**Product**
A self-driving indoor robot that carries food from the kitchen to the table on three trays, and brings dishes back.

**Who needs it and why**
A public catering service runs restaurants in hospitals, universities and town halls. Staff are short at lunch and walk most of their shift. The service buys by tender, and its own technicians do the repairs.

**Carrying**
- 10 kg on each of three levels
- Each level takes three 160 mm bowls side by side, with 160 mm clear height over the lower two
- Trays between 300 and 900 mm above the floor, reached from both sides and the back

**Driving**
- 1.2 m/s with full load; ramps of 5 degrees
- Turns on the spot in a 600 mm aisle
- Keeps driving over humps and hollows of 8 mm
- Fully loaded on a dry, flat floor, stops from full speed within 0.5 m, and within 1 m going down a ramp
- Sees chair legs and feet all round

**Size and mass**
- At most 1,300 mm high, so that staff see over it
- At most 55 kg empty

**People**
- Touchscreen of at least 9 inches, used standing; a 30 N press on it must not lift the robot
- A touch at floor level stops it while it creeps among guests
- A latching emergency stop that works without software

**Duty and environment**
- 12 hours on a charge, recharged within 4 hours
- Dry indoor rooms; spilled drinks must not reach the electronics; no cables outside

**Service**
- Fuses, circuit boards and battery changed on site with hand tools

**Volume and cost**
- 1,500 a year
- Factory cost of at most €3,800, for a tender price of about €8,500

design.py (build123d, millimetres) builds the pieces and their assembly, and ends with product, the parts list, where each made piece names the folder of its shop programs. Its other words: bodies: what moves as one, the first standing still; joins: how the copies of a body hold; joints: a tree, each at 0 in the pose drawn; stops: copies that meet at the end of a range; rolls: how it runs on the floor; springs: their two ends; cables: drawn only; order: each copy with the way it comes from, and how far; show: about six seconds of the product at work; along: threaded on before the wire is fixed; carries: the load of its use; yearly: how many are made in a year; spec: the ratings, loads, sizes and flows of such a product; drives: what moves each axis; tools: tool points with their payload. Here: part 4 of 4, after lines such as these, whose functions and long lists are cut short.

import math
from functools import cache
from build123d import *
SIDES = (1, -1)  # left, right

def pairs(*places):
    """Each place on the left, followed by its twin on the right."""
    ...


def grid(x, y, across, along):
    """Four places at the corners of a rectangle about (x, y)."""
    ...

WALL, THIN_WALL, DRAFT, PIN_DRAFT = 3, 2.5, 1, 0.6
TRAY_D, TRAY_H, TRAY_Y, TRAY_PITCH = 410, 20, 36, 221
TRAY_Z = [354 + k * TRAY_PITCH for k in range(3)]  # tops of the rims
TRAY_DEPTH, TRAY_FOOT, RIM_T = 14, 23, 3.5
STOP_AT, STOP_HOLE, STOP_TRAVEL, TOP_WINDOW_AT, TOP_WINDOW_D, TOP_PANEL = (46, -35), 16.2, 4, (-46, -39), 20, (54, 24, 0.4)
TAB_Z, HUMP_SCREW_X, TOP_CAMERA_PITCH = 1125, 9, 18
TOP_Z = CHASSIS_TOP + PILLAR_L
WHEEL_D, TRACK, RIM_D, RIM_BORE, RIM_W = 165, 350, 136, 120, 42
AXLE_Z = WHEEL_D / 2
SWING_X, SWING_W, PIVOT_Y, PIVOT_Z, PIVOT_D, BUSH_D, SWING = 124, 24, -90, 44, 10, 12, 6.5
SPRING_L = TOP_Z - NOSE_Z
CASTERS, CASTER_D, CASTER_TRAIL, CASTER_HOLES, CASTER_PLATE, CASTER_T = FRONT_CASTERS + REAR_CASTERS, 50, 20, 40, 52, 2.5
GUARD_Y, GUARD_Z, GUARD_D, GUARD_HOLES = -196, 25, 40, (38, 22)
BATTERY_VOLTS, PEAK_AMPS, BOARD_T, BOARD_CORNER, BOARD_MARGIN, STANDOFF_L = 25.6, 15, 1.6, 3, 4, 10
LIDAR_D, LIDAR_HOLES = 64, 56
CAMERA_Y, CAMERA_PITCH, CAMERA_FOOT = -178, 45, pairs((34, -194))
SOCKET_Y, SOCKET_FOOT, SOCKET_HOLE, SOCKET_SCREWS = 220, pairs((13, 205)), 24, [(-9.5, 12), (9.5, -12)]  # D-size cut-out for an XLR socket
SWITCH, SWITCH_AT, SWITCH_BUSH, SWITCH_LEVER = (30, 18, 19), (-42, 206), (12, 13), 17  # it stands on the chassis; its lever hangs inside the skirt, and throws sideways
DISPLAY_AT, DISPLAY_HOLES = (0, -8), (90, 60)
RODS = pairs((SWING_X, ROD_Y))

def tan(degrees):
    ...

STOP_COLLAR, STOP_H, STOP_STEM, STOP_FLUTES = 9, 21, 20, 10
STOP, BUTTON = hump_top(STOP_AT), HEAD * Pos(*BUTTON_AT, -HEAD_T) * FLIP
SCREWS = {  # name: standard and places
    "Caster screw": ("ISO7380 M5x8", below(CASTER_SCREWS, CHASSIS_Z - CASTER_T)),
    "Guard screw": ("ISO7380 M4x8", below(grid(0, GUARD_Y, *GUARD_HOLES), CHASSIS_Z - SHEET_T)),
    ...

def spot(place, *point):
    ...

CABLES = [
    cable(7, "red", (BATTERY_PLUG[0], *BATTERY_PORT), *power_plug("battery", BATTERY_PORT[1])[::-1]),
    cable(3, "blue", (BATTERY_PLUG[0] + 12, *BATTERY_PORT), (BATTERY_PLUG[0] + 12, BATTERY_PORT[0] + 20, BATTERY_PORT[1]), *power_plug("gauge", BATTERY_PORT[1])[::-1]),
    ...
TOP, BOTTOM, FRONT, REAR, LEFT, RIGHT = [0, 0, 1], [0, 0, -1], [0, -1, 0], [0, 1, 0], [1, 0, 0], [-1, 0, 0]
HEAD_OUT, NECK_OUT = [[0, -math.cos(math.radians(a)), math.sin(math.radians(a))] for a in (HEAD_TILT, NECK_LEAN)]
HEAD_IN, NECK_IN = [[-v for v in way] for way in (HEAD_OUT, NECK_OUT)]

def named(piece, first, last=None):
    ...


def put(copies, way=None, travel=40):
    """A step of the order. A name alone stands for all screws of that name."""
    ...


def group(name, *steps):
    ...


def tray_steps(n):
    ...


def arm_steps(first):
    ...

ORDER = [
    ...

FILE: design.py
    put(named("Carrier plate", 1, 2), REAR, 20), put("Carrier screw", FRONT, 50), put("Light strip-1", LEFT, 60), put("Light strip-2", RIGHT, 60),
    {"put": ["Column back-1"], "path": [[0, 0, 48], [0, 100, 0]]}, put("Back screw", REAR, 20), put(named("Food light", 1, 2), REAR, 20),
    *tray_steps(1), *arm_steps(1), *tray_steps(2), *arm_steps(3), *tray_steps(3),
    put("Head bracket-1", TOP, 150), put("Head bracket screw", FRONT, 50),
    group("column front", put("Column front-1"), put(named("Side diffuser", 1, 2), REAR, 50)), put("@column front", FRONT, 80), put("Shell screw", REAR, 40),
    group(
        "neck front", put("Neck front-1"), put("Neck window-1", [0, -NECK_OUT[2], NECK_OUT[1]], 15),
        put("Neck camera-1", NECK_IN, 30), put("Neck camera screw", NECK_IN, 30), put("Fisheye camera-1", NECK_IN, 30), put("Fisheye screw", NECK_IN, 20),
    ),
    put("Neck back-1", REAR, 40), put("@neck front", NECK_OUT, 50), put("Neck screw", NECK_IN, 30),
    put("Display computer-1", HEAD_OUT, 20), put("Display screw", HEAD_IN, 20), put("Top camera-1", REAR, 20), put("Top camera screw", FRONT, 20),
    group("head back", put("Head back-1"), put("Power button-1", HEAD_IN, 30), put("Button nut-1", HEAD_OUT, 50), put("Microphone-1", HEAD_OUT, 50)),
    put("@head back", HEAD_IN, 70), put("Head screw", HEAD_OUT, 45),
    group("head top", put("Head top-1"), put("Top window-1", TOP, 10), put(["Stop switch-1", "Stop button-1"], [0, tan(DRAFT), 1], 30), {"put": ["Panel nut-1"], "path": [[0, -18 * tan(DRAFT), -18], [0, -70, 0]]}),
    put("@head top", REAR, 80), put("Hump screw", FRONT, 50),
    group("face", put("Head bezel-1"), put("Touchscreen-1", HEAD_OUT, 20)), put("@face", HEAD_OUT, 30), put("Bezel screw", HEAD_IN, 55),
]


def made(name, material, finish):
    return {name: {"folder": name.lower().replace(" ", "_"), "material": material, "finish": finish}}


def bought(name, what, finish=None, grams=None, material=None, threads=None):
    given = {"bought": what, "finish": finish, "grams": grams, "material": material, "threads": threads}
    return {name: {key: value for key, value in given.items() if value}}


def thread(male, d, pitch, z0, z1, places=((0, 0),)):
    return [{"male": male, "d": d, "pitch": pitch, "from": [*at, z0], "to": [*at, z1]} for at in places]


STEEL, STRONG_STEEL, TURNING_STEEL = "mild steel S235", "structural steel S355", "free-cutting steel 11SMnPb30"
WHITE, BLACK, FRAME = "#f1f1f1 plastic", "#1b1c1e plastic", "dark grey paint"
CASTER, GUARD = "swivel caster 50 mm, ball race, polyurethane tread, 40 kg", "rigid caster 40 mm, polyurethane tread, 30 kg"
MOTOR = "frameless outer-rotor brushless motor 120 x 22, 27 slots, 30 poles, 24 V 150 W"
E_STOP = "emergency stop switch 16 mm, latching, twist to release, 2 NC 30 V 3 A"
PIECES = {
    **made("Skirt front", "ABS", WHITE), **made("Skirt rear", "ABS", WHITE), **made("Skirt lug", "ABS", WHITE),
    **made("Bumper", "rubber EPDM", WHITE), **made("Base lid", "ABS", "#cfdcec plastic"), **made("Base window", "acrylic", "clear"),
    **made("Socket cap", "TPE", WHITE), **made("Deck cover", "ABS", WHITE), **made("Deck underside", "ABS", WHITE), **made("Base diffuser", "PC", "#6fb4f0 plastic"),
    **made("Column front", "ABS", WHITE), **made("Column back", "ABS", BLACK), **made("Side diffuser", "PC", "#8468c8 plastic"),
    **made("Neck front", "PC-ABS", BLACK), **made("Neck back", "PC-ABS", BLACK), **made("Neck window", "acrylic", "#050507 plastic"),
    **made("Head bezel", "PC-ABS", BLACK), **made("Head back", "PC-ABS", BLACK), **made("Head top", "PC-ABS", BLACK), **made("Top window", "acrylic", "#050507 plastic"),
    **made("Tray", "PC-ABS", "#2a2c2e plastic"), **made("Mat", "silicone", "#3a3d40 plastic"), **made("Tray arm", "aluminium 6061-T6", "black anodised aluminium"),
    **made("Chassis plate", STEEL, FRAME), **made("Top plate", STEEL, FRAME), **made("Deck plate", STEEL, FRAME),
    **made("Pillar", TURNING_STEEL, "zinc steel"), **made("Post", TURNING_STEEL, "#dcdde0 paint"), **made("Rear post", TURNING_STEEL, "#98a0a6 paint"),
    **made("Column foot", STEEL, FRAME), **made("Upright", STRONG_STEEL, FRAME), **made("Gusset", STEEL, FRAME), **made("Cross tube", STEEL, FRAME),
    **made("Carrier plate", STRONG_STEEL, "zinc steel"), **made("Head bracket", STRONG_STEEL, "zinc steel"),
    **made("Battery cradle", STEEL, "zinc steel"), **made("Battery strap", STEEL, "zinc steel"), **made("Battery pad", "foam", "black rubber"),
    **made("Camera bracket", STEEL, "zinc steel"), **made("Socket bracket", STEEL, "zinc steel"),
    **made("Pivot fork", STEEL, "zinc steel"), **made("Swing arm", "aluminium A356", "aluminium"), **made("Axle clamp", STRONG_STEEL, "zinc steel"),
    **made("Pivot pin", "stainless steel 303", "stainless steel"), **made("Spring rod", TURNING_STEEL, "zinc steel"),
    **made("Spring", "spring steel", "steel"), **made("Buffer", "rubber NR", "black rubber"),
    **made("Hub axle", "steel C45", "blackened steel"), **made("Hub rim", "aluminium 6061-T6", "aluminium"), **made("Hub cover", "aluminium A380", "aluminium"),
    **made("Tyre", "rubber NR", "black rubber"),
    **made("Power board", "FR4", "green plastic"), **made("Motor driver", "FR4", "green plastic"), **made("Light board", "FR4", "green plastic"),
    **bought("Stator", MOTOR, "copper", 1150), **bought("Rotor ring", MOTOR, "steel", 400),
    **bought("Hall board", "Hall sensor board, three latches 120 degrees apart, for 27 slots and 30 poles, 5 V", "green plastic", 3),
    **bought("Encoder head", "magnetic encoder read head 1024 pulses, 5 V", "green plastic", 5),
    **bought("Wave washer", "wave spring washer 17.3x22x0.3, for a 6003 bearing's inner ring", "steel", material="spring steel"),
    **bought("Encoder ring", "multipole magnet ring 43 x 52 x 3", "black plastic", 8),
    **bought("Bearing inner ring", "BEARING 6003"), **bought("Bearing outer ring", "BEARING 6003"),
    **bought("Shaft seal", "radial shaft seal 17x30x5 NBR", "black rubber", 4, "rubber NBR"), **bought("Hub plug", "end cover 30x5 NBR", "black rubber", 4, "rubber NBR"),
    **bought("Key", "parallel key DIN 6885 4x4x11", "steel", material="steel C45"), **bought("Bush", "flanged plain bush 10x12x9, acetal", "white plastic", material="acetal (POM)"),
    **bought("Arm key", "parallel key DIN 6885 3x3x6", "steel", material="steel C45"), **bought("Dowel", "ISO2338 5x10"),
    **bought("Pin clip", "DIN6799 8"), **bought("Post nut", "ISO4035 M16x1"), **bought("Rod nut", "ISO7040 M6"),
    **bought("Rebound washer", "rubber washer 7.8x18x3, to grip an 8 mm rod", "black rubber", material="rubber NBR"),
    **bought("Stop washer", "washer ISO 7093 M6", "zinc steel", material=STEEL), **bought("Arm washer", "heavy washer DIN 7349 M8", "zinc steel", material=STEEL),
    **bought("Caster plate", CASTER, "zinc steel", 100), **bought("Caster fork", CASTER, "zinc steel", 85), **bought("Caster wheel", CASTER, "#303030 plastic", 35),
    **bought("Guard fork", GUARD, "zinc steel", 60), **bought("Guard roller", GUARD, "#303030 plastic", 22),
    **bought("Battery", "LiFePO4 battery pack 25.6 V 20 Ah with protection board, thermistor and CAN gauge", "blue plastic", 4900),
    **bought("Standoff", "hexagon standoff M3x10 male-female", "brass", material="brass C360", threads=thread(True, 3, 0.5, 0, -5) + thread(False, 3, 0.5, STANDOFF_L, STANDOFF_L - 7)),
    **bought("Base camera", "depth camera 90 x 25 x 25, USB 5 V 2 W", "black plastic", 72, threads=thread(False, 3, 0.5, 0, 6, pairs((CAMERA_PITCH / 2, 0)))),
    **bought("Lidar", "360 degree lidar, USB 5 V 2 W", "black plastic", 190, threads=thread(False, 4, 0.7, 0, 8, grid(0, 0, LIDAR_HOLES, LIDAR_HOLES))),
    **bought("Drop sensor", "infrared distance sensor M8, 5 V", "black plastic", 12, threads=thread(True, 8, 1, 0, -10)),
    **bought("Bumper switch", "pressure-sensitive ribbon switch 9 x 1.6 x 370, self-adhesive, normally open with 8k2 end resistor, 5 N, 30 V", "grey plastic", 8),
    **bought("Charging socket", "XLR panel socket 3-pole, D size, without latch, 50 V 16 A", "black plastic", 22, threads=thread(False, 3, 0.5, 0, -4, SOCKET_SCREWS)),
    **bought("Main switch", "toggle switch 32 V DC 50 A, screw terminals", "black plastic", 35, threads=thread(True, SWITCH_BUSH[0], 1, 0, -SWITCH_BUSH[1])),
    **bought("Power button", "push button 19 mm, momentary, 30 V 2 A", "black plastic", 14, threads=thread(True, 19, 1, 0, -10)),
    **bought("Stop switch", E_STOP, "black plastic", 16, threads=thread(True, 16, 1, 0, -9)), **bought("Stop button", E_STOP, "#d0323c plastic", 6),
    **bought("Panel nut", "panel nut M16x1", "chrome", 2, threads=thread(False, 16, 1, 0, 3)), **bought("Switch nut", "panel nut M12x1", "chrome", 2, threads=thread(False, 12, 1, 0, 3)),
    **bought("Button nut", "panel nut M19x1", "chrome", 3, threads=thread(False, 19, 1, 0, 3)),
    **bought("Navigation computer", "fanless computer with CAN, Wi-Fi, 4G and inertial sensor, 12 V 12 W", "aluminium", 750),
    **bought("Display computer", "single-board Android computer 12 V 4 W", "green plastic", 90, threads=thread(False, 3, 0.5, 0, 6.6, grid(0, 0, *DISPLAY_HOLES))),
    **bought("Touchscreen", "touchscreen 10.1 inch with cover glass, 3 W", "#060608 plastic", 480),
    **bought("Neck camera", "depth camera module 82 x 16 x 16, USB 5 V 2 W", "black plastic", 35), **bought("Fisheye camera", "fisheye camera module, USB 5 V 1 W", "#060608 plastic", 12),
    **bought("Top camera", "infrared positioning camera, USB 5 V 1 W", "black plastic", 20, threads=[{"male": False, "d": 3, "pitch": 0.5, "from": [x, 0, 0], "to": [x, 6, 0]} for x, _ in pairs((TOP_CAMERA_PITCH / 2, 0))]),
    **bought("Microphone", "microphone module 3.3 V", "green plastic", 1), **bought("Speaker", "loudspeaker 50 mm 8 ohm 2 W", "black plastic", 55),
    **bought("Antenna", "adhesive antenna for Wi-Fi and 4G", "black plastic", 2), **bought("Light strip", "adhesive RGB LED strip 12 V 3 W", "white plastic", 10),
    **bought("Base light", "adhesive blue LED strip, bendable sideways, 12 V 3 W", "blue plastic", 14), **bought("Food light", "LED panel lamp 12 V 1 W", "#404040 plastic", 8),
    **bought("Tray sleeve", "headed compression limiter 6.6x9x4", "zinc steel", material=STEEL), **bought("Deck sleeve", "compression limiter 6.6x9x3", "zinc steel", material=STEEL),
    **bought("Lead clip", "adhesive stand-off clip for 6 mm cable, 32 high", "white plastic", material="PA6"), **bought("Harness clamp", "adhesive flat cable clamp 64 x 12", "grey plastic", material="PA6"),
    **bought("Small grommet", "snap-in cable grommet for an 8 mm hole", "black plastic", material="PA6"), **bought("Large grommet", "snap-in cable grommet for a 24 mm hole", "black plastic", material="PA6"),
    **bought("Chassis grommet", "snap-in cable grommet for a 12 mm hole", "black plastic", material="PA6"), **bought("Lead grommet", "rubber cable grommet 6x8x10", "black rubber", material="rubber NBR"),
    **bought("Arm bumper", "screw-on rubber bumper 24 x 8 with steel washer", "black rubber", 4, "rubber NR"),
    **{name: {"bought": standard} for name, (standard, _) in SCREWS.items()},
}
for name in ("Lid screw", "Back screw", "Shell screw", "Neck screw", "Bezel screw"):
    PIECES[name]["finish"] = "blackened steel"
PIECES["Wave washer"]["flexible"] = True

BODIES, JOINTS, JOINS, STOPS = {"base": ["Chassis plate-1"]}, [], [], []

for n, (side, name) in enumerate(zip(SIDES, ("left", "right")), 1):
    both = lambda piece: named(piece, 2 * n - 1, 2 * n)
    one = lambda *pieces: [f"{piece}-{n}" for piece in pieces]
    BODIES[f"{name} arm"] = one("Swing arm", "Axle clamp", "Hub axle", "Lead grommet", "Key", "Stator", "Hall board", "Encoder head", "Wave washer") + both("Bush") + both("Clamp screw") + both("Bearing inner ring")
    BODIES[f"{name} wheel"] = one("Hub rim", "Tyre", "Rotor ring", "Hub plug", "Shaft seal", "Encoder ring") + both("Hub cover") + both("Bearing outer ring") + named("Hub screw", 12 * n - 11, 12 * n)
    JOINTS += [
        {"name": f"{name} suspension", "type": "hinge", "on": "base", "moves": f"{name} arm", "at": [side * SWING_X, PIVOT_Y, PIVOT_Z], "axis": LEFT, "range": [-SWING, SWING]},
        {"name": f"{name} wheel", "type": "hinge", "on": f"{name} arm", "moves": f"{name} wheel", "at": [side * TRACK / 2, 0, AXLE_Z], "axis": LEFT},
    ]
    STOPS += [{"joint": f"{name} suspension", "at": angle, "between": one("Swing arm", stop)} for angle, stop in ((SWING, "Buffer"), (-SWING, "Rebound washer"))]
    JOINS += [[*one(a, b), how] for a, b, how in (
        ("Key", "Hub axle", "press"), ("Lead grommet", "Hub axle", "press"), ("Stator", "Hub axle", "press"), ("Encoder head", "Stator", "glue"), ("Rotor ring", "Hub rim", "glue"), ("Tyre", "Hub rim", "overmould"),
        ("Hall board", "Stator", "glue"), ("Buffer", "Spring rod", "press"), ("Rebound washer", "Spring rod", "press"), ("Light strip", "Upright", "glue"), ("Gusset", "Upright", "weld"),
    )]
    JOINS += [[bush, f"Swing arm-{n}", "press"] for bush in both("Bush")] + [[f"Bearing inner ring-{2 * n}", f"Hub axle-{n}", "press"], [f"Bumper switch-{n}", "Skirt front-1", "glue"]]
    JOINS += [[outer, cover, "press"] for outer, cover in zip(both("Bearing outer ring"), both("Hub cover"))]
    JOINS += [[f"Hub plug-{n}", f"Hub cover-{2 * n - 1}", "press"], [f"Shaft seal-{n}", f"Hub cover-{2 * n}", "press"], [f"Encoder ring-{n}", f"Hub cover-{2 * n}", "glue"]]
    JOINS += [[f"Upright-{n}", other, "weld"] for other in ("Column foot-1", "Cross tube-1", "Cross tube-2")] + [[f"Gusset-{n}", "Column foot-1", "weld"]]  # MAG fillet welds
    JOINS += [[f"Side diffuser-{n}", "Column front-1", "glue"], [f"Antenna-{n}", "Deck cover-1", "glue"], [f"Food light-{n}", "Column back-1", "snap"], [f"Battery pad-{n}", "Battery cradle-1", "glue"]]
    JOINS += [[f"Lead clip-{n}", "Top plate-1", "glue"], [*one("Harness clamp", "Cross tube"), "glue"], [f"Skirt lug-{n}", "Skirt front-1", "glue"], [f"Skirt lug-{n + 2}", "Skirt rear-1", "glue"]]
for n, (x, y) in enumerate(CASTERS, 1):
    BODIES[f"caster fork {n}"], BODIES[f"caster wheel {n}"] = [f"Caster fork-{n}"], [f"Caster wheel-{n}"]
    JOINTS += [
        {"name": f"swivel {n}", "type": "hinge", "on": "base", "moves": f"caster fork {n}", "at": [x, y, 58], "axis": TOP},
        {"name": f"caster {n}", "type": "hinge", "on": f"caster fork {n}", "moves": f"caster wheel {n}", "at": [x, y + CASTER_TRAIL, CASTER_D / 2], "axis": LEFT},
    ]
BODIES["guard roller"], BODIES["stop button"] = ["Guard roller-1"], ["Stop button-1"]
JOINTS += [
    {"name": "guard roller", "type": "hinge", "on": "base", "moves": "guard roller", "at": [0, GUARD_Y, GUARD_Z], "axis": LEFT},
    {"name": "stop", "type": "slide", "on": "base", "moves": "stop button", "at": list(spot(STOP, 0, 0, STOP_COLLAR)), "axis": [0, -tan(DRAFT), -1], "range": [0, STOP_TRAVEL], "holds_by": ["Stop button-1", "Stop switch-1"]},
]
STOPS.append({"joint": "stop", "at": STOP_TRAVEL, "between": ["Stop button-1", "Stop switch-1"]})
JOINS += [[f"Tray sleeve-{k + 1}", f"Tray-{k // 4 + 1}", "press"] for k in range(12)] + [["Small grommet-1", "Deck plate-1", "snap"], ["Large grommet-1", "Top plate-1", "snap"]]
JOINS += [[f"Chassis grommet-{n}", "Chassis plate-1", "snap"] for n in (1, 2)] + [step for n in range(1, 5) for step in ([f"Dowel-{n}", "Chassis plate-1", "press"], [f"Arm key-{n}", f"Tray arm-{n}", "press"])]
JOINS += [[f"Mat-{n}", f"Tray-{n}", "rests"] for n in (1, 2, 3)] + [["Socket cap-1", "Skirt rear-1", "snap"]] + [[a + "-1", b + "-1", "glue"] for a, b in (
    ("Bumper", "Skirt front"), ("Base window", "Skirt front"), ("Base light", "Deck underside"), ("Neck window", "Neck front"), ("Top window", "Head top"), ("Touchscreen", "Head bezel"), ("Microphone", "Head back"),
)] + [["Battery pad-3", "Battery strap-1", "glue"]]

PAYLOAD_KG, TOP_SPEED = 10, 1200  # a tray; mm/s
product = {
    "name": "Three-tray food delivery robot",
    "yearly": 1500,
    "pieces": PIECES,
    "bodies": BODIES,
    "joins": JOINS,
    "joints": JOINTS,
    "stops": STOPS,
    "springs": [{"copy": f"Spring-{n}", "from": [f"{name} arm", [*RODS[n - 1], TOP_Z - SPRING_L]], "to": ["base", [*RODS[n - 1], TOP_Z]]} for n, name in ((1, "left"), (2, "right"))],
    "rolls": {"along": FRONT, "wheels": [["left wheel", "Tyre-1"], ["right wheel", "Tyre-2"], *[[f"caster {n}", f"Caster wheel-{n}"] for n in range(1, 5)]]},
    "drives": [{"joint": f"{name} wheel", "by": [f"Stator-{n}", f"Rotor ring-{n}"], "rated": 5, "peak": 12, "speed": round(math.degrees(TOP_SPEED / AXLE_Z)), "brake": False} for n, name in ((1, "left"), (2, "right"))],
    "tools": [{"on": f"Tray-{n}", "at": [0, TRAY_Y, z - TRAY_DEPTH], "payload_kg": PAYLOAD_KG} for n, z in enumerate(TRAY_Z, 1)],
    "carries": [{"on": [f"Tray-{n}"], "newtons": round(9.81 * PAYLOAD_KG)} for n in (1, 2, 3)],
    "cables": CABLES,
    "order": ORDER,
    "show": [
        {"light": True, "seconds": 0.4},
        {"move": {"roll": 450}, "seconds": 1.6},
        {"move": {"swivel 1": 35, "swivel 2": 35, "swivel 3": -35, "swivel 4": -35}, "seconds": 0.5},
        {"move": {"swivel 1": 0, "swivel 2": 0, "swivel 3": 0, "swivel 4": 0}, "seconds": 0.5},
        {"move": {"roll": 800}, "seconds": 1.4},
        {"move": {"stop": STOP_TRAVEL}, "seconds": 0.5},
    ],
    "spec": {"size": [470, 480, 1160], "grams": 48500, "volts": BATTERY_VOLTS, "watts": 220, "run_hours": 12},
}
